Subject: Leg brace with a knee that locks for standing and frees for the step

Dear design office,

We fit people who can't hold their own knee straight, mostly after polio or nerve damage. A brace with a permanently locked knee makes them swing a stiff leg. We need a left knee-ankle-foot orthosis with an electronic stance lock at the knee and a sprung ankle. The knee must free itself for each swing and lock again before the foot takes weight. We expect 150 a year, each for a different leg, and we send a scan with every order.

The heaviest wearer is 100 kg. The locked knee must hold a peak of 140 N m and the ankle 135 N m. If the foot lands with the knee up to 12° short of straight, the knee must still catch and fold by no more than 8°. If the power fails, it must lock. For cycling, the wearer must be able to free it by hand without power. Sitting needs at least 95° of bend.

The ankle needs at least 12° each way. It must keep the toes up in swing, with foot and shoe weighing 2 kg. Our technicians must be able to set resistance, range and neutral angle separately on the finished brace.

For the first wearer, the knee axis is 410 mm above the ankle axis, which is 75 mm above the insole. The brace goes over trousers and into an ordinary shoe, 275 mm long outside with a heel seat 66 mm wide. It may add no more than 7 mm under heel and ball. At the knee nothing may stand more than 40 mm out from the leg on either side. Please keep the whole brace under 2.5 kg.

One charge must last 5,000 strides, and the battery must come off for charging. The brace will meet rain, sweat and winter streets.

Regards,
Orthotics workshop

## Design

**What the leg asks of the brace**

The leg bears the body's weight; the brace takes the moments. A 100 kg wearer weighs 980 N. Standing on a knee bent by 15°, the load passes about 55 mm behind the knee axis: 980 × 0.055 = 54 N m. The 140 N m covers a drop onto the lock. At the ankle, the whole weight on the ball, 138 mm ahead of the pivot, gives 980 × 0.138 = 135 N m.

**Design decisions**

1. **A toothed lock, not a brake.** A friction drum as wide as a slim knee, 42 mm across, needs 140 / 0.021 = 6.7 kN of friction, or some 45 kN of clamping at a friction coefficient of 0.15. A small battery can't drive that. A pawl holds the load by shape, and the actuator only moves it unloaded.

2. **Four catches, 5° apart.** A single catch at straight would not hold a knee that lands 12° short. Saw teeth block bending at 0, 5, 10 and 15° and let the knee straighten. Six teeth bear at once, each 0.5 mm deep and 13 mm wide. At a radius of 15.25 mm, 140 N m makes 9.2 kN; over 39 mm² that is 235 MPa. Head and pawl are therefore hardened 420 stainless. Beyond the last catch the pawl rides on a plain rim, and the knee bends to 110°.

3. **A spring locks, current frees.** A magnet that held the lock shut would let the wearer fall when the battery died. Here a spring of 0.26 to 0.54 N drops the pawl, and a pull solenoid lifts it over a 2.2 mm stroke. It gives 0.8 N at the start and 3 N near home. A gyroscope and accelerometer on the thigh time the release. For cycling, a hand lever lifts the same pawl by a cam, and a sprung ball holds the lever at either end.

4. **One lock outside, one free hinge inside.** Locks on both sides would need a second solenoid, a cable round the leg, and teeth that engage together. The inner hinge only keeps the knee in line, so its halves are 7075 aluminium and its two bars titanium grade 2.

5. **Steel carries the moments, nylon fits the leg.** Laminated shells would need a form and hand lay-up for every wearer. Sintered PA12 comes straight from the scan, but a nylon spar 50 × 6 mm would see 140,000 / 2,500 = 56 MPa, above its yield of about 48. So 420 steel bars, hardened to 46 HRC (yield 1,200 MPa), lie in epoxy in the shells. At 15 × 6 mm they see 140,000 / 225 = 620 MPa. One bar runs from knee to ankle. It is 19 mm wide and slotted in the middle, and narrows to 14 mm at the ankle.

6. **Two spring cartridges at the ankle.** A flexible foot blade has its stiffness fixed when it is made. Two cartridges, before and behind the pivot, push flat-faced tappets onto round lobes. The front one has two nested springs and resists the shank tipping forward with just under 10 N m at rest and just under 18 at the 15° stop. The rear one cushions heel strike and lifts the toes: 38 N/mm × 8 mm × 18 mm = 5.5 N m, where 2 kg hanging 100 mm ahead of the pivot needs 2. The cap sets preload, a hollow stop screw the range, and the tappet, turned by a key through that screw, the neutral angle.

7. **A steel stirrup inside the shoe.** What the springs don't hold goes to the stop screw: with the range set to nothing, 135 / 0.018 = 7.5 kN. The stirrup is 6 mm plate with an upright arm along the foot and tongues folded under ball and heel. Thirty millimetres ahead of the pivot the arm is 19 mm deep, and bends at 980 × 108 / 353 = 300 MPa. The ball's tongue lies to one side and adds twist; I estimate 500 MPa in all, to be tested, against a yield of 1,350. That tongue's root, 15 × 4 mm, sees slightly more: 980 × 22 / 40 = 540 MPa. The tongues are milled to wedges from below, which keeps the plate at 5.6 mm under heel and ball.

8. **Pivots held at both ends.** Knee and ankle turn on 10 mm bearing nuts in PTFE-lined bushes. The knee's bush sees 9,200 / (10 × 8) = 115 MPa, the ankle's 7,500 / (10 × 5.8) = 129 MPa. A cover plate, keyed by two dowels, carries the outer ends of the knee's and pawl's nuts; without it both would be cantilevers.

9. **Electronics in one column above the knee.** Controller, battery and lock all sit on the thigh, so no cable crosses a joint. Both leads run inside the shell's spine. Their plugs have three ways and two, and can't be swapped. Four nickel-metal-hydride cells give 4.8 V and 400 mAh. A stride takes 0.64 A for 50 ms, then 0.40 A chopped at 65 % for 0.5 s: 0.045 mAh. With the logic, 5,000 strides need about 240 mAh.

10. **Open cuffs with flaps.** Three 50 mm hook-and-loop straps close the shells over trousers. At the rated knee moment a strap pulls with about 570 N, so its loop is hardened wire in a steel hook.

**How the pieces are made, at 150 a year**

- *Shells, foot plate, flaps, housings:* sintered PA12, with no tools. The hollow ridges have windows that let the powder out.
- *Knee body, head, pawl:* milled 420. A form broach cuts each set of teeth in one stroke, so that all six bear together.
- *Cover plate, ankle body, hinge halves:* milled 7075-T6.
- *Bars and stirrup:* laser-cut and bent; the steel ones are then hardened and ground at their seats.
- *Nuts, pivot screws, tappets, cartridges:* turned.
- *Keys:* pressed silicone, the only pieces that get a mould.
- *Pads:* felt on hook tape; they peel off for washing.
- *Bought:* solenoid, bushes, dowels, cells, contacts, switches, connectors, screws and inserts.

**Order of assembly and service**

1. Screw and bed the stirrup into the foot plate; pin on the ankle body; fill the cartridges and screw them in.
2. Bed the long bar in the shank shell, close its channel with the spar cover, and screw it to the ankle.
3. Build the knee lock and screw it to the shank's bar.
4. Bed the thigh's bar, fit loops, pad and flap, and screw the thigh to the lock.
5. Bed the inner hinge last, with a rod through both pivots to line it up.
6. Fit holder, controller, leads and knee cover, then battery and straps.

The ankle is set from the top of each cartridge, under a rubber plug.

**Check against the brief**

- *Knee, 140 N m:* tooth faces and bars hold by the sums above. With head and pawl 10 mm thick, the end teeth's roots would come close to yield by estimate (1,290 of 1,350 MPa), and a broken tooth means a fall. Over 13 mm they see 1,290 × 10 / 13 = 992 MPa. To be tested.
- *Ankle, 135 N m:* missed. The bar's bevelled foot sees about 780 MPa, and an estimated 1,040 with side bending, under its yield of 1,200. It stands this as a peak, not at every step. One corner of the aluminium socket just reaches yield. Yet the ball takes the weight at every step: the bar's foot and its socket must grow. The cartridges stand less than 1 mm beside the socket, so it has to be worked out how far they and the stirrup's lobes move apart. That makes the ankle bulkier, and a fatigue test must clear foot and socket together with stirrup and cartridges.
- *Catch at 12° short, fold 8° at most:* met at the lock, 5.8° at most: last catch 15°, teeth 5° apart with 0.8° of play. Bars and cuffs give besides, and only 2.2° is left for them; their give has to be worked out, then tested.
- *Frees for each swing, locks before the foot takes weight:* to be tested on the wearer; the pawl lifts only when the knee is unloaded.
- *Locks without power:* met within 15° of straight; bent further, the knee stays free until it straightens. Whether it must lock there too, which would take more catches, is a question to the workshop. Missed if the pawl is held up: nothing senses whether it has dropped, and if grit or the hand lever holds it, the wearer falls. A sensor at the pawl, with leads to the knee, must sound the controller's buzzer before the first step; its kind and place have to be worked out, for it may not load a spring of 0.26 N. In mid-stride that comes too late, so the lock must also be sealed against grit; how to close the opening in which the head's tab swings through 110° has to be worked out too.
- *Freed by hand:* met, with the knee unloaded.
- *Knee bend 95°:* met, 110°.
- *Ankle 12° each way:* met, 15°.
- *Toes held up:* met, 5.5 N m against 2.
- *Three separate settings:* met. The stop screw rides in the cap, so with a pitch of its own a change of preload would shift the range. Both have a pitch of 1 mm: a turn lowers the cap by 1 mm, and the screw, held by its key through a hollow spanner, climbs 1 mm in it and keeps its height.
- *Under heel and ball, 7 mm:* met, 5.6 mm under the middle of the foot; the plate's edges turn up round it.
- *Fit in the shoe:* to be tried on.
- *Height of the axes:* drawn as given, 410 mm apart and the ankle's 75 mm above the insole. But the plate lifts the foot by 5.6 mm. Unless the workshop's 75 mm allows for that, both axes must move up as much; we have yet to ask.
- *Stand-off at the knee, 40 mm:* met, 36 mm outside and about 32 mm inside.
- *Mass, 2.5 kg:* met as drawn, about 2.3 kg by the pieces' volumes; the stronger ankle, the sensor and the seal must together add less than the 0.2 kg that is then left. The first brace will be weighed.
- *5,000 strides:* met on paper with new cells, 240 of 400 mAh. Frost and age lower that capacity, so worn cells must be tried in the cold. The battery lifts off.
- *Rain and salt:* to be tested. The knee has a splash cover but no shaft seal.
- *Weak spot:* nylon cuffs give more than carbon ones, and their life in daily walking is unproven. A cracked cuff means a fall, so they must first pass a life test under load.

The stronger ankle, the pawl's sensor, the lock's seal and the tests called for above come before release; the model that follows lacks the first three.

design.py (build123d, millimetres) builds the pieces and their assembly, and ends with product, the parts list, where each made piece names the folder of its shop programs. Its other words: bodies: what moves as one, the first standing still; joins: how the copies of a body hold; joints: a tree, each at 0 in the pose drawn; after: joints that move first; holds_by: the pair that keeps a setting, or hand, or load; stops: copies that meet at the end of a range; couples: gears, screws, belts and cables; followers: pushed along until they touch; springs: their two ends; cables: drawn only; order: each copy with the way it comes from, and how far; show: about six seconds of the product at work; stands: false if it is held, hung or bolted down; mounted: what a wall, door or bench holds; carries: the load of its use; yearly: how many are made in a year; spec: the ratings, loads, sizes and flows of such a product; drives: what moves each axis. Part 1 of 4:

FILE: design.py
"""Left knee-ankle-foot orthosis with an electronic stance lock at the knee and a sprung ankle."""

from functools import cache
from math import acos, asin, atan2, cos, degrees, hypot, radians, sin, tan

from build123d import *


# ---- Axes. The toes point to -x and the outer side to -y. A joint's own z runs from the leg outward.
ANKLE_X, ANKLE_Y, ANKLE_Z, ANKLE_LEAN, ANKLE_RANGE = -22, -44.5, 75, 6, 15
KNEE_Y, KNEE_Z, KNEE_RANGE = -67, ANKLE_Z + 410, 110
INNER_Y = 69  # inner hinge
COLUMN_AT, COLUMN_LEAN, COLUMN_SPLAY = (7.5, -81, 591), 6.3, 8.5  # the spine's flat, which carries battery and controller

SHELL_T, FLAP_T, PAD_T, BOND = 2.5, 1, 3, 0.1
# The leg inside the shells: z, front x, rear x, outer y, inner y
THIGH = ((490, -78, 50, -57, 55), (560, -91, 55, -61, 74), (620, -89, 65, -67, 91), (680, -85, 80, -78, 101), (740, -84, 103, -89, 106), (820, -80, 130, -101, 108))
SHANK = ((65, -58, 30, -37, 40), (150, -56, 33, -41, 40), (220, -54, 39, -49, 40), (290, -58, 46, -58, 41), (350, -64, 48, -62, 42), (410, -70, 47, -63, 45), (470, -77, 44, -63, 52))
# Ridges over bars and electronics: z, middle x, crest y, half width of the crest, width of the blend
THIGH_SPINE = ((490, -2, -69, 18, 24), (535, -1, -73, 15, 24), (565, 3, -83, 11, 19), (595, 8, -82, 18, 20), (669, 16, -93, 19, 23), (715, 21, -100, 20, 24), (766, 27, -108, 20, 26), (786, 27, -106, 14, 30), (805, 27, -100, 10, 30), (820, 27, -98, 10, 30))
THIGH_RIB = ((490, 0, 65, 10, 14), (535, 0, 75, 10, 14), (585, 0, 92, 10, 14), (630, 0, 94, 8, 18), (700, 0, 96, 8, 22), (820, 0, 96, 8, 22))
SHANK_SPAR = ((65, -22, -40, 8, 12), (110, -17, -58, 9, 12), (165, -12, -61, 9, 12), (220, -6, -65, 7, 18), (290, -3, -70, 7, 18), (350, -4, -74.2, 7, 17), (385, -4, -76.4, 8, 14), (404, -4, -77.6, 7, 13), (432, -4, -79.6, 9, 12), (470, -4, -79.6, 9, 12))
SHANK_RIB = ((65, 0, 30, 8, 14), (300, 0, 38, 8, 14), (350, 0, 44, 8, 14), (385, 0, 56.5, 9, 11), (433, 0, 74, 9, 11), (470, 0, 76, 9, 11))
# Rolled edges behind the knee, and the calf band: added wall, middle z, half height, angle from the rear, half angle
THIGH_SWELLS, SHANK_SWELLS = ((5, 558, 0, 45, 0),), ((3, 416, 0, 45, 0), (2.2, 340, 70, 0, 45))
SWELL_REACH, SWELL_SPREAD = 30, 38  # mm and degrees over which they fade
# Both ridges are hollow where no bar bears on them; the powder leaves by windows in the controller's bed, beside the knee, and under the inner hinge
SPINE_HOLLOWS = ((56, 62, ((-18, -30), (-18, -9.7), (14, -8.7), (22, -12), (27, -16.5), (27, -40))),
                 (48, 56, ((-25, -30), (-25, -9.5), (-18, -7), (16, -6.3), (23, -9), (32, -19), (32, -40))),
                 (36, 48, ((-27, -30), (-27, -9.5), (-20, -4), (19, -4), (26, -9), (34, -22), (34, -40))),
                 (5, 36, ((-33, -30), (-33, -11), (-25, -3.5), (-21, -2), (22, -2), (27, -7), (35, -22), (35, -40))),
                 (-34, 5, ((-29, -30), (-29, -8), (-23, -3), (21, -3), (25, -7), (33, -25), (33, -40))),
                 (-78, -34, ((-32, -30), (-32, -12), (-23, -3.5), (-20.2, -3.5), (-20.2, -7.5), (-11.5, -7.5), (-11.5, -11.5), (3, -11.5), (3, -30))),
                 (-78, -34, ((8, -40), (8, -12), (12.5, -12), (12.5, -7.7), (22.5, -7.7), (25.5, -13), (32, -29), (32, -40))),
                 (-116, -78, ((-31, -30), (-31, -13.5), (-23, -5.5), (-20.2, -5.5), (-20.2, -30))),
                 (-140, -78, ((6, -40), (6, -12), (12.5, -12), (12.5, -7.7), (21, -7.7), (25, -16), (29, -28), (29, -40))),
                 (-190, -140, ((8, -40), (8, -11), (12, -7), (15, -7), (20, -16), (24, -26), (24, -40))),
                 (-222, -190, ((-28, -30), (-28, -8), (-21, -2.5), (15, -3.5), (19, -8), (26, -22), (26, -40))))  # from y, to y, section; in the controller's frame
BED_WALL, BED_POST_D, BED_WINDOWS = 2, 9, (20, 8, 56)  # windows: pitch, width, length
RIB_HOLLOW, RIB_ROOF = (18, 14, 38), 3  # its width at the roof, its flare, and how far it reaches down the bar's tail
SECTION_STEP = 16
SECTION_ANGLES = (0, 15, 30, 42, 52, 60, 66, 72, 78, 84, 90, 96, 102, 108, 114, 120, 128, 138, 150, 165)  # from the front; the inner side repeats them
# Trim lines as seen from the side (x, z) and from the front (y, z); each tuple is one smooth run
THIGH_SIDE = (((-19, 500), (-34, 507), (-46, 513), (-50, 524), (-49, 566), (-45, 630), (-39, 693), (-31, 750), (-25, 780), (-16, 797), (-4, 805), (12, 807), (35, 804), (63, 796), (103, 783), (145, 768)),
              ((145, 570), (90, 566), (60, 563), (46, 557), (38, 544), (35, 526), (29, 510), (18, 503)))
THIGH_FRONT = (((-130, 830), (-40, 812), (40, 770), (90, 752), (130, 748)), ((130, 542), (0, 542)), ((-20, 480), (-130, 480)))  # inner side
THIGH_BAY = (-90, 18, 623, 698, 34)  # the inner side is cut back between its straps: from x, to x, from z, to z, corner
THIGH_BRIM, BRIM_STEP = (((-45, 505), (-39, 540), (-37, 566), (-33, 630), (-28, 693), (-21, 750), (-16, 780), (-10, 808)), ((-60, 808), (-60, 505))), 0.4  # a step runs behind the outer front edge
SHANK_SIDE = (((-10, 455), (-22, 449), (-28, 436), (-28, 400), (-22, 355), (-19, 310), (-19, 250), (-21, 205), (-26, 177), (-34, 161), (-45, 154), (-50, 143), (-51, 112), (-49, 92), (-41, 81), (-20, 77), (2, 82), (11, 100), (12, 150), (14, 178), (19, 203), (28, 227), (40, 248), (60, 266)),
              ((60, 406), (48, 415), (28, 433), (10, 452)))
SHANK_FRONT = (((-100, 60), (-14, 60)), ((-14, 200), (-10, 245), (5, 280), (35, 305), (90, 318)), ((90, 480), (-100, 480)))  # inner side
THIGH_FLAP_SIDE = (((-100, 776), (-79, 781), (-60, 788), (-39, 792), (-10, 794), (4, 791), (7, 778), (-12, 665), (-15, 580), (-20, 556), (-36, 540), (-42, 520), (-49, 518), (-56, 523), (-67, 536), (-79, 547), (-88, 553), (-100, 556)),)
THIGH_FLAP_FRONT = (((-130, 830), (-40, 805), (40, 776), (90, 754), (130, 748)), ((130, 480), (-130, 480)))
SHIN_FLAP_SIDE = (((-90, 428), (-71, 434), (-56, 441), (-39, 448), (-24, 451), (-17, 446)), ((-16, 420), (-8, 360), (-6, 327)), ((-30, 328), (-60, 332), (-90, 336)))
BINDING, BINDING_X = (3.5, 0.4), -54  # the thigh flap's rolled edge over the kneecap: width and height; it ends short of the shell
THIGH_PAD, SHANK_PAD = (572, 746, 40), (312, 408, 8)  # from z, to z, front x
FLAP_SCREWS = ((-4, 783, 6.2), (-25, 665, 3.2), (-26, 567, 3.2))  # x, z, height of the seat
SLEEVE_D, SLEEVE_L, SLEEVE_FLANGE_D, SLEEVE_FLANGE_T = 5.4, 4, 10, 0.8

# ---- Foot plate, for a shoe with a heel seat 66 mm wide. Rows: x, middle y, half width, underside z, rise of the rim, thickness, how far the wall's outer and inner face stand in from their places at the stirrup
SOLE = ((-222, -10, 40, 10, 1, 2, 2, 0), (-198, -15, 44, 3.7, 1.5, 2.6, 1.5, 0), (-182, -16, 45, 2.2, 2, 3.4, 1, 0), (-164, -16, 46, -0.3, 2, 5.9, 0, 0), (-146, -14, 44, -0.3, 3, 5.9, 0, 0), (-125, -12, 43, 2.6, 3.5, 3, 0, -1),
        (-54, -6, 42, 2.6, 7, 3, 0, -1), (-32, -5, 41, -0.3, 9, 5.9, 0, 0), (-12, -5, 40, -0.3, 9, 5.9, 0, 0), (8, -5, 36, 2.8, 9, 3.4, -1, -1.5), (38, -5, 30, 11, 8, 3, 1.5, 1))
SOLE_PLAN = ((32, -4), (26, 15), (6, 25), (-40, 25), (-90, 23), (-150, 29), (-192, 25), (-213, 10), (-217, -8), (-204, -35), (-176, -56), (-140, -62), (-95, -62), (-50, -62), (-10, -61), (16, -48), (29, -25))
SOLE_SIDE = (((-235, 18), (-195, 12), (-176, 16), (-164, 29), (-145, 33.5), (-100, 40), (-55, 47.5), (-35, 50.5), (-20, 51), (-11, 49), (-4, 40), (1, 32), (12, 23), (26, 19), (45, 19)), ((45, -10), (-235, -10)))
HAUNCH, WALL_H, WALL_T, SOLE_INNER_Y, SOLE_RIM_T = 15, 60, 3, 34, 1.5  # HAUNCH: the height at which underside and top have turned into the wall; WALL_T: beside the stirrup
WALL_BED, WALL_BLEND, WALL_STEPS, SOLE_STEPS = 0.6, 1.5, 8, 24  # how deep the stirrup is sunk into the wall, and the blend over its crank

# ---- Straps, loops and their keepers
STRAP_W, STRAP_T, FOLD_R, NAP = 50, 1.5, 1.9, 0.1  # NAP: between the hook and the loop layer
# Under the rated knee moment a strap pulls with 570 N: 810 MPa in its hardened loop, and 100 and 150 in the steel hooks of keeper and tab
WIRE_D, LOOP_L, LOOP_W, LOOP_R, LOOP_GAP = 3.5, 56, 14.5, 3.5, 0.6
# Each strap: its loop's front wire, the heading there, the turns of loop and keeper, the first run, three arcs (radius, angle), the run to its screw
STRAPS = {
    "upper": ((-44, -81, 723), 132, (22, 8), 25, ((106, 42), (87, 20), (108, 41)), 19),
    "lower": ((-54, -62, 597), 136, (19, 6), 24, ((75, 77), (126, 20), (27, 20)), 10),
    "shin": ((-9, -84, 376), 152, (42, 42), 21.5, ((107, 27), (34, 22), (53, 61)), 43),
}
STRAP_LAND, STRAP_END, STRAP_BOSS_R, STRAP_WASHER = 2, 12, 8, (12, 4.3, 1)
KEEPER_W, KEEPER_T, KEEPER_L, KEEPER_R, KEEPER_SCREW, KEEPER_SCREWS, KEEPER_PITCH, KEEPER_GRIP = 44, 1.5, 12, 2, 8, 3, 15, 6.5  # GRIP: of shell under the screws' heads; they work in shear, and are only nipped up, to 0.3 N m
EYE_BORE, HOOK_LEG, KEEPER_RAMP = 3.8, 2, (16, 20)  # a ramp ties each keeper's boss to the spine: length, slope
TAB_T, TAB_SCREW, TAB_R, TAB_SHOULDER = 1.2, 18, 6, 5

# ---- Standard screws: head diameter, key, depth of the socket
COUNTERSUNK = {2: (4.48, 1.3, 1), 3: (6.72, 2, 1.3), 4: (8.96, 2.5, 1.8)}  # ISO 10642
BUTTON = {3: (5.7, 0.25, 1.65, 2.3, 2, 1.05), 4: (7.6, 0.35, 2.2, 3.4, 2.5, 1.4)}  # ISO 7380, with the heights of rim and head and the crown's diameter
CLEAR = {2: 2.4, 3: 3.4, 4: 4.5}
SINK = {2: 4.5, 3: 6.75, 4: 9}
EDGE = 0.3  # lead-in and broken edges

BAR_W, BAR_T, BAR_HEAD, BAR_BEND_R, BAR_END_R, BAR_BEVEL, BAR_HOLES = 15, 6, 25, 14, 3.5, 0.5, (7, 18)
INNER_W, INNER_T = 14, 5  # the free hinge's bars carry no moment
BAR_SECTION = {"flat": (BAR_W, BAR_T), "cranked": (BAR_W, BAR_T), "inner": (INNER_W, INNER_T)}
SEAT_PLAY, SEAT_L, SEAT_R, SEAT_ROOT_R, SEAT_END_PLAY, LUG_W, LUG_T, LUG_R = 0.04, 24, 3.1, 0.5, 0.6, 20, 10, 2  # the seats' walls take the moment, the screws only hold the bars in
SOCKET_W, SOCKET_R = 21, 1  # across the knee's tab and the ankle's tongue
BAR_INSET = {"flat": 13, "cranked": 16, "inner": 0}  # both bars of the lock reach so much deeper into their seats
# The thigh's bar bends out under the battery holder, whose screws go into it
FLAT_HEAD, FLAT_TAIL, BAR_TIP_W, FLAT_SCREW, FLAT_HOLES_X = 75, 40, 10, 38, -1  # its seat's screws stand off the middle, clear of the solenoid
# The shank's bar runs from knee to ankle in one piece; it is wider, and slotted, between the levels given
CRANK, SPAR_W, SPAR_LEVELS, SPAR_FOOT_R = 4, 19, (408, 392, 175, 155), 1.5
SPAR_FOOT_W = 14  # its lower end leaves the ankle's light-alloy tongue thicker walls and rounder corners
SPAR_SLOT, SPAR_SLOTS, SPAR_PITCH = (30, 11), ((4, 369), (2, 226)), 34  # slots above and below the dogleg: how many, and the first one's level
SPAR_BOSS_D, SPAR_WASHER = 10.4, (15, 4.3, 1)
SPAR_COVER, SPAR_COVER_T, SPAR_COVER_SUNK = (116, 432), 1.2, 0.2  # a strip closes the bar's channel toward the calf: from z, to z
INNER_HEAD, INNER_BEND, INNER_TAIL, INNER_SCREWS, INNER_HOLE_D = 24.3, 20, 51, (27, 44), 4
BED_GAP, INNER_GAP, INNER_BED, CHANNEL_DEPTH, RUN_OUT = 0.3, 0.5, 0.1, 16, 3  # the bars lie in open channels, with room for resin at each side; the inner ones have more, and are lined up in it

PIVOT_D, BUSH_D, RUN_FIT, SIDE_PLAY = 10, 12, 0.04, 0.05
KNEE_BUSH_L, HINGE_BUSH_L = 8, 4  # bushes to ISO 3547; they vary by 0.25 in length, so both ends lie sunk in their housings
WASHER_D, WASHER_BORE, WASHER_T = 18, 10.3, 0.5  # the washers come in graded thicknesses, which set the side play; one thickness is drawn
NUT_FLANGE, NUT_FLANGE_T, NUT_THREAD, NUT_RELIEF, FLANGE_PLAY = (14, 12, 3.1), 1, 6, (0.2, 0.5), (1.4, 0.15)  # flange: diameter, across flats, corner of its recess
PIVOT_HEAD_D, PIVOT_HEAD_T, PIVOT_SCREW_L, PIVOT_KEY, PIVOT_KEY_DEPTH, PIVOT_PILOT_DEPTH = 15.5, 2, 9, 3, 2.2, 2.7
PIVOT_NECK_D, PIVOT_NECK_L = 4.6, 2
DOME_H, DOME_R, DOME_CROWN_D, DOME_KEY = 1.6, 16, 6, 4  # the ankle's screw is domed, and the inner hinge takes the same

# ---- Knee lock: the outline is the cover's
KNEE_R, KNEE_TOP, KNEE_REAR, KNEE_RAKE, KNEE_CORNER_R, KNEE_WAIST_R, KNEE_T = 21, 75, 15, 5.5, 4, 7, 26
COVER_WALL, COVER_ROOF, COVER_GAP, COVER_EDGE_R, COVER_SKIRT_Z = 1.3, 1.5, 0.2, 3.5, 5
WINDOW, WINDOW_RADII = ((1.5, 65), (1.5, 28.5), (20, 12.7), (20, 65)), (2.5, 12)
COVER_SCREWS, COVER_SCREW_DEPTH = ((48, 12.5), (30, 12)), 6  # y and z of the front and the rear one
TAB_X, TAB_END = -4, 50
TAB_FIELD, TAB_FIELD_DEPTH = (14, 0, 30, 3.1), 0.4  # the sunk field round the tab's screws: width, from, to, corner; and how far its floor lies under LUG_T
MARK_AT, MARK_DEPTH, MARK_W, MARK_L = 14.5, 0.5, 0.9, 4.5  # a stroke and a ring on the cover, with a dot between them, show the release's two places
# The inside of the knee
BACK_T, HEAD_T, PLATE_T, DECK_Z, TOOL_R = 3.9, 13, 4, 10, 2.1
HEAD_Z = BACK_T + WASHER_T + SIDE_PLAY
SEAT_Z = HEAD_Z + HEAD_T + SIDE_PLAY + WASHER_T
PIVOT_L = SEAT_Z + PLATE_T
HEAD_R, RIM_R, BASE_R, LOCK_ANGLE, STOP_ANGLE, STOP_R, BLOCK_R, SWING_GAP, STOP_ROOT_R = 15.5, 15.9, 12.5, 55, 210, 19, 13, 0.3, 0.5
# Saw teeth block bending at 0, 5, 10 and 15 degrees, and let the knee straighten. Six bear at once.
CATCHES, PAWL_TEETH, FIRST_TOOTH, TOOTH_PITCH, TOOTH_PLAY, TOOTH_BACK, ROOT_U, TOOTH_R = 4, 6, 70, 5, 0.8, 43, 14.4, 0.25
DAMPER_D, DAMPER_HOLE, DAMPER_AT, DAMPER_L, STOP_PLAY = 3, 2.8, 16.7, 14, 1  # the damper just touches the straight knee, and gives STOP_PLAY degrees before steel meets steel
PAWL_U, PAWL_V, PAWL_HUB_R, PAWL_TIP_U, PAWL_NOSE_U, PAWL_BACK_U, PAWL_T = 14.5, 20, 6.5, 15, 17, 20.5, 13.9  # u outward at the lock's angle, v square to it
PAWL_THROAT, PAWL_CHEST = (15.4, 6), (11, 15.5)  # hollow behind its teeth, to clear the head's
PAWL_PIVOT_D, PAWL_NUT_FLANGE, PAWL_NUT_L, PAWL_NUT_MOUTH = 7, (10, 8, 2.1), 20.4, 5.9
FIN_T, FIN_EYE_R, LINK_PIN_D, LINK_PIN_L, LINK_SLOT_W, LINK_SLOT_L, LINK_SLOT_OUT = 1.6, 2.6, 1.5, 12, 1.7, 2.8, 0.25  # the pin is captive between back and cover plate
LIFT_PIN_D, LIFT_PIN_UV, LIFT_PIN_L, LIFT_PIN_DEPTH, LIFT_SLOT_W = 2, (16.4, 9), 10, 4.2, 3.2
COIL_X, COIL_Y, COIL_Z, COIL_W, COIL_L, COIL_T, COIL_PLAY, COIL_END_PLAY = 6, 36.5, 14, 12, 20, 11, 0.3, 1.2
COIL_HOLES, COIL_THREAD_L, COIL_SCREW_L, COIL_HEAD_D = ((3.5, 5), (3.5, 15)), 2, 8, 4.5
PLUNGER_D, PLUNGER_PIN_Y, PLUNGER_STROKE, PLUNGER_TIP, CLIP_Y, CLIP_T, CLIP_D, CLIP_GROOVE = 4, 25.5, 2.2, 2.5, 29.6, 0.6, 7, 3.2
LOCK_ROOM, LIGHT_ROOM, DECK_Y, HUMP, PLATE_TOP = (-12.5, 10.5, 10, 34), (-8.5, 3, 28, 48), 51, (-2.2, 27, 60.5), 66.5
# Two dowels to ISO 8734 key the cover plate to the body, so that it carries both pivots' outer ends; one stands in the stop block, one in the front wall
DOWEL_D, DOWEL_L, DOWEL_TIGHT, DOWEL_SLIP, DOWEL_ROOM, BLOCK_DOWEL, WALL_DOWEL = 3, 10, 2.98, 3.02, 1, (16.2, 190), (-12, 43)  # tight in the plate and free in the body; BLOCK_DOWEL: radius, angle
THIGH_BAR_AT = (-9, 49)  # along the raked front edge
RELEASE_T, RELEASE_PIVOT_D, RELEASE_RING_R, RELEASE_PLAY, RELEASE_TURN, RELEASE_REACH, RELEASE_W, RETAINER_D, RETAINER_T = 1.5, 13, 8.5, 0.2, 40, 25.5, 5, 17, 0.75
RELEASE_END_PLAY, RETAINER_ROOM = 0.25, 0.3  # the sheet varies by 0.12; the cover's roof is hollowed over the screw
GRIP, GRIP_Z, GRIP_RIB_D, GRIP_RIB_PITCH = (21.4, 27, 8), (18.4, 25.4), 1.2, 2  # the release's knob: from and to radius, width
CAM_LIFT, CAM_OVERRUN, CAM_GAP, CAM_SHORT = 14, 4, 0.5, 0.2  # the pawl is up after 14 degrees, before the detent tips over; the cam stops short of the plunger's full stroke
DETENT_ANGLE, DETENT_Z, BALL_D, BALL_AT, BALL_PLAY, DETENT_LIFT, DETENT_PAD = 142, 22.4, 4, 11, 0.1, 1.8, (11.5, 7.6)  # pad: from radius, width

# ---- Inner hinge
HINGE_R, HINGE_LAP, HINGE_STEP, HINGE_WAIST_R, HINGE_EYE_T = 14, 4.5, 16, 6, 5

# ---- Ankle
ANKLE_T, ANKLE_BOTTOM, ANKLE_CORNER_R, ANKLE_SIDE_R, TONGUE_STEP, TONGUE_Z, ANKLE_BAR_Y = 19, 13, 3, 8, 15.5, 5.5, 14
ANKLE_FACE_H, ANKLE_BLEND_R, ANKLE_BLEND_AT, PIVOT_RECESS_D = 2, 4, 1.5, 16  # the raised flat round the pivot's screw; its blends end just inside the cartridges' axes
SCOOP_W, SCOOP_Y, SCOOP_R, SCOOP_RIM = 16.4, 13, 3, 0.8  # the hollow round the tongue's screws
CARTRIDGE_X, CARTRIDGE_SPLAY, CARTRIDGE_SEAT = 19.9, 5, 15
TUBE_D, TUBE_L, TUBE_FOOT_D, TUBE_TAPER, CAP_HOLLOW = 24, 60, 19, 21, (17, 2.5)
# The inside of the ankle
SOCKET_H, SOCKET_ROOT_R, CHIP_WINDOW = 8, 2, (7.7, 11.7, 15.3)  # the tongue is closed behind the bar; the broach runs out into a window: half width, from, to
MOUTH_L, MOUTH_EASE = 3, 0.15  # the socket's mouth stands clear of the bar, which so bears away from the tongue's end
TUBE_FOOT_EDGE = 0.8  # the chamfer keeps a tube's foot off the fillet at the tongue's root
SPIGOT_D, SPIGOT_L, FINE_PITCH, RELIEF_D, RELIEF_L, SPIGOT_HOLE, SPIGOT_TAP = 14, 8, 1, 12.4, 2, 13, 9
TUBE_BORE, TUBE_FLOOR, TUBE_FLOOR_D, TUBE_FLOOR_L, CAP_D, CAP_T, CAP_THREAD_L, CAP_HOLE_D, CAP_HOLE_R, CAP_HOLE_DEPTH = 21, 7.5, 20, 2.3, 22, 5.5, 7, 2.5, 6.7, 1.5
CAP_PLUG_D, CAP_PLUG_T, DRAIN_D = 17.5, 1.5, 2.5  # a rubber disc shuts the cap's dish; spring room and pin hole drain on the side toward the leg
TAPPET_BORE, TAPPET_D, TAPPET_TIP, TAPPET_SHANK, TAPPET_THREAD, TAPPET_IN, TAPPET_KEY = 7, 6.94, 3, 22, (5, 0.8, 11), 9, 2.5  # thread: diameter, pitch, length
CUP_D, CUP_T, CUP_L, CUP_PILOT_D, CUP_TAP, CUP_CORE, KEY_WAY = 19.5, 2.5, 24.5, 8.2, 12, 15, 3.2
CUP_PIN_R, CUP_PIN_L, CUP_PIN_IN, CUP_PIN_HOLE = 7, 8, 2, (2.7, 6.1)  # a spring pin ISO 8752 in the cup, up to 2.4 across where it stands free, slides in the tube's floor, so that the cup can't turn with the tappet
CAP_BOSS_D, CAP_BOSS_L, STOP_SCREW_D, STOP_SCREW_L, STOP_SCREW_KEY, STOP_SCREW_SOCKET = 13, 9, 8, 20, 4, 4
DOG_D, DOG_L = 6.4, 9  # the stop screw's plain point keeps its thread off the inner spring's working coils
STIRRUP_SHEET, STIRRUP_T, STIRRUP_HEAD_R, STIRRUP_R, STIRRUP_GROUND, ANKLE_BUSH_L, THRUST_BORE, THRUST_T = 6, 5.8, 10, 4, 19, 8, 12.2, 1.5  # the thrust washers hang on the bush
LOBE_R, LOBE_AT, LOBE_ARC, STIRRUP_WING, STIRRUP_NECK = 14, 18, 22, (21.5, 8), (18, 15, 12)  # each flat tappet rolls on a lobe of the stirrup; NECK: half width, depth under the pivot, radius
EYE_FLANK = 33  # the eye's flanks spread toward the lobes
# The stirrup's arm stands upright in the plane of its head, and runs forward along the foot. Only the heel's leg is cranked in, about a slanting line
STIRRUP_BEND_Y, STIRRUP_SKEW, STIRRUP_CRANK, STIRRUP_BEND_R, STIRRUP_K, BEND_HALF, BEND_SECTIONS = -40, 24, 35, 14, 0.43, 50, 12
# Two level bends fold tongues under ball and heel, so that steel takes the wearer's weight from the ground to the stop; each stops short of level, and is milled flat from below into a wedge
TONGUE_T, TONGUE_SLOPE, STIRRUP_THROAT = 4, 3.5, (29, 14)  # TONGUE_T: at the root; THROAT: depth under the pivot, radius
# The flat blank, from the arm's tip round both tongues to the heel: x from the pivot, y from the floor, radius of the corner
STIRRUP_BLANK = ((-141, 29, 5), (-139, -37, 6), (-125, -37, 6), (-125, 18, 14), (-8, 30, 18), (1, -38, 5), (14, -38, 5), (9.5, 18, 60))
STIRRUP_SCREWS = ((7, 44), (-5, 44), (-135, 23.5))  # in the upright part, where the steel works least
FORK_W = STIRRUP_T + 2 * (THRUST_T + SIDE_PLAY)
FORK, FORK_R, FORK_LEAD = ((25.5, 4), (12, 10.5)), 3.5, 0.6  # half length and roof of the wide and of the deep part
# Springs: wire, outside, active coils, free length, fitted length
# The two front ones, nested and wound opposite ways, hold 10 N m at rest and 18 N m at the stop, the heel's 6 and 11 N m.
# In a stride none swings through more than 280 MPa (300 to the stop), which such wire bears for good even unpeened
ANKLE_SPRING = (3.5, 20.5, 7.2, 53.5, TUBE_L - CAP_T - TUBE_FLOOR - CUP_T)
INNER_SPRING = (2.1, 13, 10, 45, ANKLE_SPRING[4] - CAP_BOSS_L)
HEEL_SPRING = (3.4, 20.5, 7, 52.5, ANKLE_SPRING[4])
LOCK_SPRING = (0.3, 5.1, 5, 8.3, COIL_Y - CLIP_Y - CLIP_T)
DETENT_SPRING = (0.5, 3.3, 5.5, 8.1, 7.2)
LATCH_SPRING = (0.35, 3.2, 8, 10.5, 8.5)

# ---- Controller, in the column's frame: z = 0 is the spine's flat
CASE_Y, CASE_W, CASE_L, CASE_R, CASE_SUNK, CASE_SPLIT, CASE_TOP, CASE_WALL, FLOOR_T, LID_T, FIT = 141, 36, 76, 3, 7.5, 4, 7, 1.5, 2, 2, 0.2
LID_SCREWS, LID_BOSS_D, LID_HEAD_D, LID_HEAD_SUNK = (27, 63), 5.4, 4.6, 1.4
KEY_Y, KEY_SHAPE, KEY_CORNER_R, KEY_DISH, KEY_TOP = 23.5, (6, 7.5, 5.5), 2.5, 2.2, 7.5  # shape: half width, tip, heel
RIBS, RIB_W, RIB_H, RIB_ARC = (11.5, 15), 1.2, 0.6, 60
PINHOLES, PINHOLE_D = ((-8, 8), (11.5, -13)), 2.6
BUZZER_AT, SOUND_HOLE_D, VENT = (7, 8.5), 2.5, (7, 0.3)  # a membrane under the hole keeps rain out
# The inside of the controller
BOARD_W, BOARD_L, BOARD_T, BOARD_R, CASE_SCREWS = 32.4, 72.4, 1.6, 1.5, ((0, -14), (0, 24))
KEY_SKIRT, KEY_WEB, KEY_PIP_D, KEY_GAP, SWITCH = (1, 2.2), 0.7, 3, 0.25, (4.2, 3.2, 2.5)  # KEY_GAP: over the switch, once the lid has squeezed the skirt
GASKET_T, GASKET_GAP, KEY_SEAL = 1, 0.7, 0.5  # the foam is squeezed to the gap, and a rib of the lid presses into each key's skirt
SERVICE_SKIRT, SERVICE_SEAL, SERVICE_KEY_GAP, STEM_D = (2.9, 3.7), 0.3, 0.5, 2.2  # the lid presses on the rim of a service key's skirt, and its stem is free in its hole; skirt: inner and outer radius
SOCKET_X, SOCKET_Y, SOCKET, PLUG = (-4, 4), -28, (4.3, 2.9), (5, 2)  # JST SH: length and height
WAYS = (3, 2)  # of the battery's plug and of the coil's, so that they can't change places
POLES = ("black", "red")  # the battery's leads, along x: minus goes to pin 3 of J1, plus to pin 1
LEAD_D, LEAD_WAY_Z, LEAD_WAY_D, LEAD_LANE_X, LEAD_X = 0.9, -7.5, 4.2, 8, 9  # the coil's lead keeps clear of the thigh's bar, and enters the knee at LEAD_X

# ---- Battery and holder
HOLDER_L, HOLDER_SUNK, HOLDER_RIM, HOLDER_WALL, HOLDER_FOOT, HOLDER_BLOCK_Y, HOLDER_BLOCK_Z = 88, 5.5, 2.5, 1.3, 2.3, 74, 8
PACK_W, PACK_Y, PACK_STEP, PACK_HIGH, PACK_LOW, PACK_EDGE_R = 33, (2.5, 73.6), (44.5, 48), 13, 10, 2
KNOB_W, KNOB_Y, KNOB_L, TONGUE_W, TONGUE_LAP, LATCH_TRAVEL = 24, 80.5, 6, 12, 1.5, 2
# The inside of battery and holder
PACK_WALL, PACK_Z, PACK_LEAD, TOE, TOE_PLAY = 1.1, -3.3, (1.5, 4), (14, 2.5, 1.8), 0.5  # the toe reaches 2.3 into the holder, and the pack can shift by 0.4
LEDGE_Z, RAMP_L, KEEL_Z, LATCH_SPRING_Z = 3, 1.8, 0, 2.7  # the tongue's ramp and the pack's lead-in slope at 22 degrees
CELL_D, CELL_L = 10.7, 29  # with the sleeve
CONTACT_X, CONTACT_Y, CONTACT_D, CONTACT_L, TARGET_D = (-6, 0), 66.5, 3, 5, 5
HOLDER_SCREWS, WING_W, WING_Y, WING_Z = ((-7, 32), (-7, 52)), 29, (74.2, 84.5), (4.5, 5.9)  # the latch slides on long wings, between the finger and its spring


# ======== Places that follow from the sizes
def polar(r, angle):
    return Vector(r * cos(radians(angle)), r * sin(radians(angle)))


def turned(point, angle, about=(0, 0)):
    return Vector(about) + (Vector(point) - Vector(about)).rotate(Axis.Z, angle)


def on_lock(u, v):
    return turned((u, v), LOCK_ANGLE)


def past_bend(angle):
    """From the start of one of the stirrup's bends, so many degrees round it."""
    return Pos(0, 0, -STIRRUP_BEND_R) * Rot(angle, 0, 0) * Pos(0, 0, STIRRUP_BEND_R)


def past_allowance(angle):
    """The same step on the flat blank."""
    return Pos(0, -radians(angle) * (STIRRUP_BEND_R + STIRRUP_K * STIRRUP_SHEET))


def nearest(shapes, *points):
    return [shapes.sort_by_distance(Vector(p))[0] for p in points]


UPRIGHT = Rot(90, 0, 0)
KNEE = Pos(0, KNEE_Y, KNEE_Z) * UPRIGHT
INNER = Pos(0, INNER_Y, KNEE_Z) * Rot(0, 0, 180) * UPRIGHT
ANKLE = Pos(ANKLE_X, ANKLE_Y, ANKLE_Z) * Rot(0, ANKLE_LEAN, 0) * UPRIGHT
COLUMN = Pos(COLUMN_AT) * Rot(0, COLUMN_LEAN, 0) * Rot(COLUMN_SPLAY, 0, 0) * UPRIGHT
CASE = COLUMN * Pos(0, CASE_Y, 0)
ALONG_Y, OVER = Rot(-90, 0, 0), Rot(0, 180, 0)

# A seat's frame: the bar's end at the origin, or BAR_INSET short of it at y < 0, the bar along +y, its face to the leg at z = 0
THIGH_SEAT = Rot(0, 0, -KNEE_RAKE) * Pos(*THIGH_BAR_AT)
THIGH_HOLES = THIGH_SEAT * Pos(FLAT_HOLES_X, 0)
HEAD_SEAT = Pos(TAB_X, SEAT_L - TAB_END) * Rot(0, 0, 180)
UPPER_SEAT = Pos(0, TAB_END - SEAT_L)
LOWER_SEAT = Rot(0, 0, 180) * UPPER_SEAT
ANKLE_SEAT = Pos(0, ANKLE_BAR_Y, TONGUE_Z)
SEATS = {"thigh": KNEE * THIGH_HOLES, "shank": KNEE * Pos(0, 0, HEAD_Z) * HEAD_SEAT, "ankle": ANKLE * ANKLE_SEAT, "upper": INNER * UPPER_SEAT, "lower": INNER * LOWER_SEAT}
INWARD = Pos(0, 0, INNER_T) * OVER  # a bar turned over, so that it bends toward the leg
BARS = {"thigh": KNEE * THIGH_SEAT, "shank": SEATS["shank"], "upper": SEATS["upper"], "lower": SEATS["lower"] * INWARD}
SPAR_FOOT = BARS["shank"].inverse() * SEATS["ankle"]  # the ankle's seat, seen from the shank's bar
SPAR_TOP, DOGLEG = BARS["shank"].position.Z, ANKLE_Z + (TAB_X - ANKLE_X) / tan(radians(ANKLE_LEAN))  # the level at which the axes of both seats cross
SPAR_RUN = (-SPAR_FOOT.position.Z - (2 * BAR_BEND_R + BAR_T) * (1 - cos(radians(CRANK)))) / sin(radians(CRANK))
# Each bar from the side: its straight runs, each with the bend that follows it
BAR_RUNS = {"flat": ((FLAT_HEAD, COLUMN_SPLAY), (FLAT_TAIL, 0)), "inner": ((INNER_HEAD, INNER_BEND), (INNER_TAIL, 0)), "cranked": ((BAR_HEAD, -CRANK), (SPAR_RUN, CRANK), (SPAR_FOOT.position.Y - SPAR_RUN, 0))}

PAWL_AT = on_lock(PAWL_U, PAWL_V)
PAWL_Z = SEAT_Z - (SEAT_Z - BACK_T + PAWL_T) / 2
FIN_Z = COIL_Z - PAWL_Z - FIN_T / 2
TEETH = [FIRST_TOOTH - k * TOOTH_PITCH for k in range(CATCHES + PAWL_TEETH - 1)]  # the angles of the head's faces
LINK_AT = Vector(COIL_X, PLUNGER_PIN_Y)
LINK_ARM = LINK_AT - PAWL_AT
PAWL_LIFT = degrees(atan2(LINK_ARM.Y + PLUNGER_STROKE, LINK_ARM.X) - atan2(LINK_ARM.Y, LINK_ARM.X))
LIFT_PIN_AT = on_lock(*LIFT_PIN_UV)
LIFT_PIN_UP = turned(LIFT_PIN_AT, PAWL_LIFT, PAWL_AT)
DAMPER_XY = turned((DAMPER_AT, -DAMPER_D / 2), STOP_ANGLE)
DOWELS = [Pos(polar(*BLOCK_DOWEL)), Pos(WALL_DOWEL)]
DETENT = Rot(0, 0, DETENT_ANGLE) * Pos(0, 0, DETENT_Z)  # x outward, through the ball
DETENT_SEAT = BALL_AT + ((BALL_D / 2) ** 2 - (DETENT_SPRING[1] / 2 - DETENT_SPRING[0]) ** 2) ** 0.5  # where the spring meets the ball
RELEASE_ARM = Rot(0, 0, -RELEASE_TURN / 2)
BODY_INSET = COVER_WALL + COVER_GAP
FRONT_SCREW = Rot(0, 0, -KNEE_RAKE) * Pos(-KNEE_R, *COVER_SCREWS[0]) * Rot(0, -90, 0)
COIL_SCREWS = [Pos(COIL_X + x, COIL_Y + y, COIL_Z - COIL_T / 2 + COIL_THREAD_L - COIL_SCREW_L) * OVER for x, y in COIL_HOLES]
REAR_SCREW = Pos(KNEE_REAR, *COVER_SCREWS[1]) * Rot(0, 90, 0)

# A cartridge's frame: z up its axis from the seat on the ankle body; the front one first
CARTRIDGES = [Pos(side * CARTRIDGE_X, 0, ANKLE_T / 2) * Rot(0, 0, -side * CARTRIDGE_SPLAY) * Pos(0, CARTRIDGE_SEAT) * ALONG_Y for side in (-1, 1)]
TAPPET_L = TAPPET_TIP + CARTRIDGE_SEAT + TUBE_FLOOR + TAPPET_IN
LOBE_UNDER = LOBE_R + TAPPET_TIP - CARTRIDGE_X * sin(radians(CARTRIDGE_SPLAY))  # the lobe's centre lies so far under the pivot, along the tappet
TAPPET_STROKE = LOBE_AT * sin(radians(ANKLE_RANGE)) + LOBE_UNDER * (1 - cos(radians(ANKLE_RANGE)))
CAP_Z = TUBE_L - CAP_T
# The stirrup's frames: at the start of each bend and at its end, x along the bend, z = 0 on its face to the foot
STIRRUP = ANKLE * Pos(0, 0, (ANKLE_T - STIRRUP_SHEET) / 2)
WEB = Rot(0, 0, ANKLE_LEAN) * Pos(0, -ANKLE_Z)  # on the floor under the pivot, y upright
BEND_START = Pos(0, STIRRUP_BEND_Y) * Rot(0, 0, STIRRUP_SKEW)
BEND_END = BEND_START * past_bend(STIRRUP_CRANK)
WALL = Plane(STIRRUP * BEND_END)
SOLE_FOLD = degrees(acos(-WALL.z_dir.Z))  # from the heel's leg to level
FOLD_DROP = (WALL.origin.Z - TONGUE_T - STIRRUP_BEND_R * (1 + WALL.z_dir.Z)) / sin(radians(SOLE_FOLD))
TO_FOLD = Rot(0, 0, -degrees(atan2(WALL.x_dir.Z, WALL.y_dir.Z))) * Pos(0, -FOLD_DROP)
FOLD_START, BALL_FOLD = BEND_END * TO_FOLD, WEB * Pos(STIRRUP_BLANK[0][0], TONGUE_T + STIRRUP_BEND_R)
# The crank, the heel's fold and the ball's: where each begins on the blank and on the piece, and its angle
STIRRUP_BENDS = ((BEND_START, BEND_START, STIRRUP_CRANK), (BEND_START * past_allowance(STIRRUP_CRANK) * TO_FOLD, FOLD_START, SOLE_FOLD - TONGUE_SLOPE), (BALL_FOLD, BALL_FOLD, 90 - TONGUE_SLOPE))
STIRRUP_HOLES = [WEB * Pos(x, y) for x, y in STIRRUP_SCREWS]

KEYS = [Rot(0, 0, turn) * Pos(0, -KEY_Y) for turn in (0, 180)]
SWITCHES = [*(key.position for key in KEYS), *map(Vector, PINHOLES)]
LID_HOLES = GridLocations(*LID_SCREWS, 2, 2).locations
LATCH_SPRING_AT = Pos(0, HOLDER_L - CASE_WALL - LATCH_SPRING[4], LATCH_SPRING_Z) * ALONG_Y


# ======== The leg's surface
def at_level(rows, level):
    """The row at that level, on smooth curves through the given rows that never overshoot them."""
    k = max(i for i in range(len(rows) - 1) if i == 0 or rows[i][0] <= level)
    step = rows[k + 1][0] - rows[k][0]
    t = (level - rows[k][0]) / step
    rates = [[(v - u) / (b[0] - a[0]) for u, v in zip(a[1:], b[1:])] for a, b in zip(rows, rows[1:])]
    slopes = [rates[0], *([2 * p * q / (p + q) if p * q > 0 else 0 for p, q in zip(a, b)] for a, b in zip(rates, rates[1:])), rates[-1]]
    return [(1 + 2 * t) * (1 - t) ** 2 * a + t * (1 - t) ** 2 * step * p + t * t * (3 - 2 * t) * b + t * t * (t - 1) * step * q
            for a, b, p, q in zip(rows[k][1:], rows[k + 1][1:], slopes[k], slopes[k + 1])]


def fade(distance, reach):
    t = min(max(1 - distance / reach, 0), 1)
    return t * t * (3 - 2 * t)


def on_leg(leg, z, angle, out=0, ridges=()):
    """The point at that height and angle from the front, so far outside the leg, lifted by the outer ridge, the inner ridge and the swells."""
    front, rear, outer, inner = at_level(leg, z)
    for wall, middle_z, half_z, middle_angle, half_angle in ridges[2] if ridges else ():
        out += wall * fade(abs(z - middle_z) - half_z, SWELL_REACH) * fade(abs(abs(angle % 360 - 180) - middle_angle) - half_angle, SWELL_SPREAD)
    x = (front + rear) / 2 - ((rear - front) / 2 + out) * cos(radians(angle))
    y = (outer + inner) / 2 - ((inner - outer) / 2 + out) * sin(radians(angle))
    if ridges and angle % 180:
        side = -1 if angle % 360 < 180 else 1
        middle, crest, half, blend = at_level(ridges[side > 0], z)
        rise = side * (crest - y)
        y += side * fade(abs(x - middle) - half, blend) * (rise + hypot(rise, 1)) / 2
    return Vector(x, y, z)


def leg_frame(leg, x, z):
    """A frame on the leg's outer side, its z square to the surface."""
    front, rear, _, _ = at_level(leg, z)
    angle = 90 + degrees(asin((2 * x - front - rear) / (rear - front)))
    at = on_leg(leg, z, angle)
    along, up = on_leg(leg, z, angle + 0.1) - at, on_leg(leg, z + 0.1, angle) - at
    return Plane(at, x_dir=along, z_dir=along.cross(up)).location


@cache
def leg_body(leg, out=0, ridges=(), seam=0, past=0):
    """The leg as a solid, grown by out, lofted through level sections."""
    low, high = leg[0][0] - past, leg[-1][0] + past
    count = round((high - low) / SECTION_STEP / (1 if ridges else 2))
    angles = [seam + half + a for half in (0, 180) for a in SECTION_ANGLES]
    levels = [low + (high - low) * k / count for k in range(count + 1)]
    return Solid.make_loft([Wire([Edge.make_spline([on_leg(leg, z, a, out, ridges) for a in angles], periodic=True, parameters=[*angles, seam + 360])]) for z in levels])


def trim(plane, runs):
    """A closed trim line: smooth runs, joined by straight lines."""
    with BuildSketch(plane) as sketch:
        with BuildLine():
            for run, following in zip(runs, runs[1:] + runs[:1]):
                Spline(*run) if len(run) > 2 else Line(*run)
                Line(run[-1], following[0])
        make_face()
    return sketch.sketch

# ======== Straps
def strap_frame(name):
    """At the loop's front wire: x along the strap, y away from the leg."""
    at, heading = STRAPS[name][:2]
    return Pos(at) * Rot(0, 0, heading)


def loop_frame(name):
    """At the loop's rear wire: x away from its front wire, y toward the leg."""
    return strap_frame(name) * Rot(0, 0, 180 + STRAPS[name][2][0]) * Pos(LOOP_W, 0)


def keeper_frame(name):
    """Over the loop's rear wire, on the keeper's seat: z away from the leg."""
    return loop_frame(name) * Rot(0, 0, STRAPS[name][2][1]) * Pos(0, -EYE_BORE / 2) * UPRIGHT


def strap_steps(name):
    """The strap's middle line from its screwed end, round the leg, through the loop and back on itself: (length, 0) or (radius, turn to the left)."""
    first, arcs, last = STRAPS[name][3:]
    fold, lift = FOLD_R + STRAP_T / 2, STRAP_T + NAP
    (r1, a1), (r2, a2), (r3, a3) = arcs
    apart, grown = hypot(first, r1 + fold), r1 + lift - fold
    back = (apart ** 2 - grown ** 2) ** 0.5
    dip = degrees(atan2(back, grown) - atan2(first, r1 + fold))
    inner = [(last + STRAP_END, 0), (r3, a3), (STRAP_LAND, 0), (r2, a2), (STRAP_LAND, 0), (r1, a1), (first, 0)]
    outer = [(back, 0), (r1 + lift, dip - a1), (STRAP_LAND, 0), (r2 + lift, -a2), (STRAP_LAND, 0), (r3 + lift, -a3 * 2 / 3), (STRAP_LAND, 0)]
    return [*inner, (fold, -180 - dip), *outer]


def step_on(place, size, turn):
    if not turn:
        return place * Pos(size, 0)
    centre = Pos(0, size if turn > 0 else -size)
    return place * centre * Rot(0, 0, turn) * centre.inverse()


def strap_start(name):
    """Where the strap's own origin, its screwed end, lies on the leg."""
    place = Location()
    for size, turn in strap_steps(name)[:7]:
        place = step_on(place, size, turn)
    return strap_frame(name) * Pos(0, -FOLD_R - STRAP_T / 2) * Rot(0, 0, 180) * place.inverse()


def anchor_frame(name):
    """Under the strap at its screw, z away from the leg."""
    return strap_start(name) * Pos(STRAP_END, STRAP_T / 2) * UPRIGHT


# ======== Outlines that several pieces share
def sector(radius, start, end):
    with BuildSketch() as sketch:
        with BuildLine():
            ThreePointArc(polar(radius, start), polar(radius, (start + end) / 2), polar(radius, end))
            Polyline(polar(radius, end), (0, 0), polar(radius, start))
        make_face()
    return sketch.sketch


def patch(x0, x1, y0, y1, radius=0):
    with BuildSketch() as sketch:
        with Locations(((x0 + x1) / 2, (y0 + y1) / 2)):
            RectangleRounded(x1 - x0, y1 - y0, radius) if radius else Rectangle(x1 - x0, y1 - y0)
    return sketch.sketch


def level(z, sketch):
    return sketch.moved(Pos(0, 0, z))


def belt(centre_a, radius_a, centre_b, radius_b):
    """Two circles and the straight flanks between them."""
    way = Vector(centre_b) - Vector(centre_a)
    heading, spread = degrees(atan2(way.Y, way.X)), 90 - degrees(asin((radius_a - radius_b) / way.length))
    a = [Vector(centre_a) + polar(radius_a, heading + turn) for turn in (spread, 180, -spread)]
    b = [Vector(centre_b) + polar(radius_b, heading + turn) for turn in (-spread, 0, spread)]
    with BuildSketch() as sketch:
        with BuildLine():
            ThreePointArc(*a)
            Line(a[2], b[0])
            ThreePointArc(*b)
            Line(b[2], a[0])
        make_face()
    return sketch.sketch


def knee_outline(inset=0):
    r, top, rear = KNEE_R - inset, KNEE_TOP - inset, KNEE_REAR - inset
    front, waist = polar(r, 180 - KNEE_RAKE), (rear, (r * r - rear * rear) ** 0.5)
    corner = (front.X + (top - front.Y) * tan(radians(KNEE_RAKE)), top)
    with BuildSketch() as sketch:
        with BuildLine():
            ThreePointArc(front, (0, -r), waist)
            Polyline(waist, (rear, top), corner, front)
        make_face()
        fillet(nearest(sketch.vertices(), corner, (rear, top)), KNEE_CORNER_R - inset)
        fillet(nearest(sketch.vertices(), waist), KNEE_WAIST_R + inset)
    return sketch.sketch


def window_outline(inset=0):
    with BuildSketch() as sketch:
        Polygon(*WINDOW, align=None)
        for corner, radius in zip(WINDOW, WINDOW_RADII):
            fillet(nearest(sketch.vertices(), corner), radius)
        if inset:
            offset(amount=-inset)
    return sketch.sketch


def hinge_outline(grow=0):
    half = LUG_W / 2 + grow
    with BuildSketch() as sketch:
        Circle(HINGE_R + grow)
        add(patch(-half, half, 0, TAB_END + grow, LUG_R))
        fillet(nearest(sketch.vertices(), (-half, half), (half, half)), HINGE_WAIST_R)
    return sketch.sketch


def seat_outline(seat, kind="inner"):
    half = (BAR_SECTION[kind][0] + SEAT_PLAY) / 2
    return patch(-half, half, -BAR_INSET[kind] - SEAT_END_PLAY, SEAT_L + 2 * SEAT_R, SEAT_R).moved(seat)


def seat_screws(seat, sunk=0):
    return [seat * Pos(0, y, LUG_T - sunk) for y in BAR_HOLES]


def key_outline(grow=0):
    """A shield with its tip toward +y."""
    half, tip, heel = KEY_SHAPE
    corners = ((-half, -heel), (half, -heel), (0, tip))
    with BuildLine() as flanks:
        for a, b in zip(corners, corners[1:] + corners[:1]):
            SagittaArc(a, b, -half / 4)
    with BuildSketch() as sketch:
        Circle(4 * tip)
        for flank in flanks.edges():
            with Locations(Location(flank.arc_center, degrees(atan2(flank.arc_center.Y, flank.arc_center.X)))):
                Circle(flank.radius + grow, mode=KEEP)
        fillet(sketch.vertices(), KEY_CORNER_R + grow)
    return sketch.sketch


def turning(*points):
    """The half section (radius, z) of a turned piece."""
    with BuildSketch(Plane.XZ) as sketch:
        Polygon(*points, align=None)
    return sketch.sketch


def bore(diameter, length, lead=EDGE):
    """A hole from z = 0 up, with a lead-in at both ends."""
    r = diameter / 2
    return turning((0, 0), (r + lead, 0), (r, lead), (r, length - lead), (r + lead, length), (0, length))


UP, DOWN = (Align.CENTER, Align.CENTER, Align.MIN), (Align.CENTER, Align.CENTER, Align.MAX)
CUT, KEEP = Mode.SUBTRACT, Mode.INTERSECT


def sunk_hole(size, depth):
    """The hole for a countersunk screw, down from z = 0."""
    r, top = CLEAR[size] / 2, SINK[size] / 2
    with BuildPart() as hole:
        revolve(turning((0, 0), (top, 0), (r, r - top), (r, -depth), (0, -depth)), Axis.Z)
    return hole.part


# ======== Shells, flaps and pads
def bar_frames(kind):
    """Where each straight run of a bar begins: y along it, z = 0 on its underside."""
    frames = [Location()]
    for run, bend in BAR_RUNS[kind][:-1]:
        centre = BAR_SECTION[kind][1] + BAR_BEND_R if bend > 0 else -BAR_BEND_R
        frames.append(frames[-1] * Pos(0, run, centre) * Rot(bend, 0, 0) * Pos(0, 0, -centre))
    return frames


def bar_face(kind, z):
    """A bar's face from the side, so far over its underside: both ends of each straight run, the first and the last drawn on."""
    spans = [[0, run] for run, _ in BAR_RUNS[kind]]
    spans[0][0], spans[-1][1] = -BAR_HEAD, spans[-1][1] + 2 * RUN_OUT
    return [[Vector(tuple((frame * Pos(0, y, z)).position)[1:]) for y in span] for frame, span in zip(bar_frames(kind), spans)]


def spar_frame(z):
    """On the middle line of the shank's bar at that level, as seen from the side."""
    return Pos(max(DOGLEG - z, 0) * tan(radians(ANKLE_LEAN)), SPAR_TOP - z) * Rot(0, 0, -ANKLE_LEAN if z < DOGLEG else 0)


def spar_slots():
    """The middle of each slot, along the bar's sloping run."""
    return [Pos(0, -bar_frames("cranked")[1].position.Y) * spar_frame(first - k * SPAR_PITCH) for count, first in SPAR_SLOTS for k in range(count)]


def spar_outline(grow=0, heads=0, stretch=0):
    """The shank's bar from the side. heads widens both its ends alone; stretch lengthens its sloping run, as it lies flat."""
    head, foot, wide = BAR_W / 2 + grow + heads, SPAR_FOOT_W / 2 + grow + heads, SPAR_W / 2 + grow
    stations = [(Pos(0, -BAR_INSET["cranked"] - grow), head), *zip(map(spar_frame, (*SPAR_LEVELS[:2], DOGLEG, *SPAR_LEVELS[2:])), (head, wide, wide, wide, foot)), (SPAR_FOOT * Rot(0, 0, 180) * Pos(0, grow), foot)]
    corners = [(frame * Pos(side * half, 0)).position for side in (1, -1) for frame, half in stations[::side]]
    corners = [(p.X, p.Y + stretch * min(max((p.Y - BAR_HEAD) / SPAR_RUN, 0), 1)) for p in corners]
    with BuildSketch() as sketch:
        Polygon(*corners, align=None)
        fillet(sketch.vertices().sort_by(Axis.Y)[:2], BAR_END_R)
        fillet(sketch.vertices().sort_by(Axis.Y)[-2:], SPAR_FOOT_R)
    return sketch.sketch


def head_outline(kind, grow=0):
    half = BAR_SECTION[kind][0] / 2 + grow
    return patch(-half, half, -BAR_INSET[kind], 6 * BAR_HEAD, BAR_END_R)


def tail_outline(kind, grow=0, longer=0):
    """In the frame of the bar's last run; it tapers there."""
    half, tip, end = BAR_SECTION[kind][0] / 2 + grow, BAR_TIP_W / 2 + grow, BAR_RUNS[kind][-1][0] + longer
    with BuildSketch() as sketch:
        Polygon((half, -6 * BAR_HEAD), (half, BAR_T), (tip, end), (-tip, end), (-half, BAR_T), (-half, -6 * BAR_HEAD), align=None)
        fillet(sketch.vertices().group_by(Axis.Y)[-1], BAR_END_R)
    return sketch.sketch


def bar_prisms(kind, grow=0, longer=0):
    """The outlines that a bar is cut to, each square to its own run."""
    return [spar_outline(grow)] if kind == "cranked" else [head_outline(kind, grow), tail_outline(kind, grow, longer).moved(bar_frames(kind)[-1])]


def bar_channel(kind, side, gap, floor):
    """A bar's bed in its shell, open toward the bar's underside (side -1) or its top (side 1)."""
    face = [point for run in bar_face(kind, BAR_SECTION[kind][1] + floor if side < 0 else -floor) for point in run]
    with BuildPart() as channel:
        with BuildSketch(Plane.YZ):
            Polygon(*face, *(point + Vector(0, side * (CHANNEL_DEPTH + BAR_T)) for point in face[::-1]), align=None)
        extrude(amount=4 * BAR_W, both=True)
        for outline in bar_prisms(kind, gap, RUN_OUT if side > 0 else gap):
            extrude(outline, 6 * BAR_W, both=True, mode=KEEP)
    return channel.part


# The screws that hold the bars in their channels: each frame lies on the bar's bare face, z away from it
SLOT_END = (SPAR_SLOT[0] - SPAR_SLOT[1]) / 2
SPAR_SCREWS = [BARS["shank"] * bar_frames("cranked")[1] * spar_slots()[k] * Pos(0, end) * OVER for k, end in ((0, -SLOT_END), (-1, SLOT_END))]
THIGH_BAR_SCREW = BARS["thigh"] * Pos(0, FLAT_SCREW) * OVER
INNER_BAR_SCREWS = [BARS[name] * bar_frames("inner")[1] * Pos(0, y) * face for name, face in (("upper", Pos(0, 0, INNER_T)), ("lower", OVER)) for y in INNER_SCREWS]
HOLDER_HOLES = [COLUMN * Pos(x, y, -HOLDER_SUNK) for x, y in HOLDER_SCREWS]


def keeper_outline(screwed, grow=0):
    """The leaf, from the hook back."""
    with BuildSketch() as sketch:
        half = KEEPER_W / 2 + grow
        if screwed:
            reach = TAB_SCREW + TAB_R * 1.8 + grow
            Polygon((0, -half), (TAB_SHOULDER, -half), (reach, 0), (TAB_SHOULDER, half), (0, half), align=None)
            fillet(nearest(sketch.vertices(), (reach, 0)), 2 * TAB_R)
        else:
            add(patch(0, KEEPER_L + grow, -half, half))
            fillet(sketch.vertices().group_by(Axis.X)[-1], KEEPER_R)
    return sketch.sketch


def shell_blank(leg, ridges, side, front, straps, brim=()):
    """A shell trimmed to its outline, with its bosses for loops and straps."""
    with BuildPart() as shell:
        add(leg_body(leg, SHELL_T, ridges))
        if brim:
            with BuildPart(mode=CUT):
                extrude(trim(Plane.XZ, brim), 150, dir=(0, -1, 0))
                add(leg_body(leg, SHELL_T - BRIM_STEP, past=2), mode=CUT)
        for name in straps:
            extrude(keeper_outline(name == "shin").moved(keeper_frame(name)), -16)
            if name != "shin":
                ramp = keeper_frame(name) * Pos(KEEPER_L - KEEPER_R, 0) * Rot(0, KEEPER_RAMP[1], 0)
                extrude(patch(0, KEEPER_RAMP[0], KEEPER_R - KEEPER_W / 2, KEEPER_W / 2 - KEEPER_R).moved(ramp), -16)
        extrude(trim(Plane.XZ, side), 150, both=True, mode=KEEP)
        extrude(trim(Plane.YZ, front), 150, both=True, mode=KEEP)
        with Locations(*map(anchor_frame, straps)):
            Cylinder(STRAP_BOSS_R, 16, align=DOWN)  # whole, also where it stands over the trim line
        add(leg_body(leg, past=2), mode=CUT)
        for name in straps:
            # The seat, and room for the loop and the hook; the step that is left shuts the hook's mouth
            seat, sheet = keeper_frame(name), TAB_T if name == "shin" else KEEPER_T
            extrude(keeper_outline(name == "shin", FIT).moved(seat), 12, mode=CUT)
            for half, depth in ((LOOP_L / 2 + WIRE_D, EYE_BORE), (KEEPER_W / 2 + EDGE, EYE_BORE + sheet + FIT)):
                extrude(patch(-LOOP_W / 2, HOOK_LEG + EDGE, -half, half).moved(seat * Pos(0, 0, -depth)), 12, mode=CUT)
            with Locations(anchor_frame(name)):
                Cylinder(2.5, 14, align=DOWN, mode=CUT)  # M4 insert
    return shell.part


KEEPER_PATTERN = [Pos(KEEPER_SCREW, 0) * place for place in GridLocations(0, KEEPER_PITCH, 1, KEEPER_SCREWS)]


def keeper_screws(name):
    """At their heads, inside the shell."""
    return [keeper_frame(name) * place * Pos(0, 0, -KEEPER_GRIP) * OVER for place in KEEPER_PATTERN]


FLAP_FRAMES = [leg_frame(THIGH, x, z) for x, z, _ in FLAP_SCREWS]
SPINE_INSERTS = [CASE * Pos(x, y, -CASE_SUNK) for x, y in CASE_SCREWS]
LEAD_WAY = ((COLUMN * Pos(LEAD_LANE_X, 4, LEAD_WAY_Z)).position, (KNEE * Pos(LEAD_X, KNEE_TOP - 1, DECK_Z + 1.5)).position)
THIGH_BAR_INSERT = THIGH_BAR_SCREW * Pos(0, 0, -BAR_T - BOND)
INNER_BAR_INSERTS = [place * Pos(0, 0, -INNER_T - INNER_BED) for place in INNER_BAR_SCREWS]
SPAR_INSERTS = [place * Pos(0, 0, -BOND) for place in SPAR_SCREWS]


def spine_hollow():
    """Round the controller's bed, down to the shell's own wall."""
    pitch, width, length = BED_WINDOWS
    with BuildPart() as hollow:
        for start, end, section in SPINE_HOLLOWS:
            with BuildSketch(Plane(CASE * Pos(0, end) * UPRIGHT)):
                Polygon(*section, align=None)
            extrude(amount=end - start)
        extrude(case_outline(-FIT - BED_WALL).moved(CASE * Pos(0, 0, -CASE_SUNK - BED_WALL)), 20, mode=CUT)
        with BuildSketch(Plane(CASE * Pos(0, 0, -CASE_SUNK))):
            with GridLocations(pitch, 0, 2, 1):
                SlotOverall(length, width, rotation=90)
        extrude(amount=2 * BED_WALL, both=True)
        with Locations(*SPINE_INSERTS):
            Cylinder(BED_POST_D / 2, 20, align=DOWN, mode=CUT)
        add(leg_body(THIGH, SHELL_T), mode=CUT)
    return hollow.part


def rib_hollow():
    """Under the lower inner bar's bend, down to the shell's own wall."""
    width, flare, reach = RIB_HOLLOW
    with BuildPart() as hollow:
        extrude(patch(-width / 2, width / 2, -TAB_END, reach, 3).moved(BARS["lower"] * bar_frames("inner")[1] * Pos(0, 0, INNER_T + RIB_ROOF)), TAB_END, taper=-flare)
        with Locations(INNER_BAR_INSERTS[2]):
            Cylinder(BED_POST_D / 2, TAB_END, align=DOWN, mode=CUT)
        add(leg_body(SHANK, SHELL_T, past=30), mode=CUT)
    return hollow.part
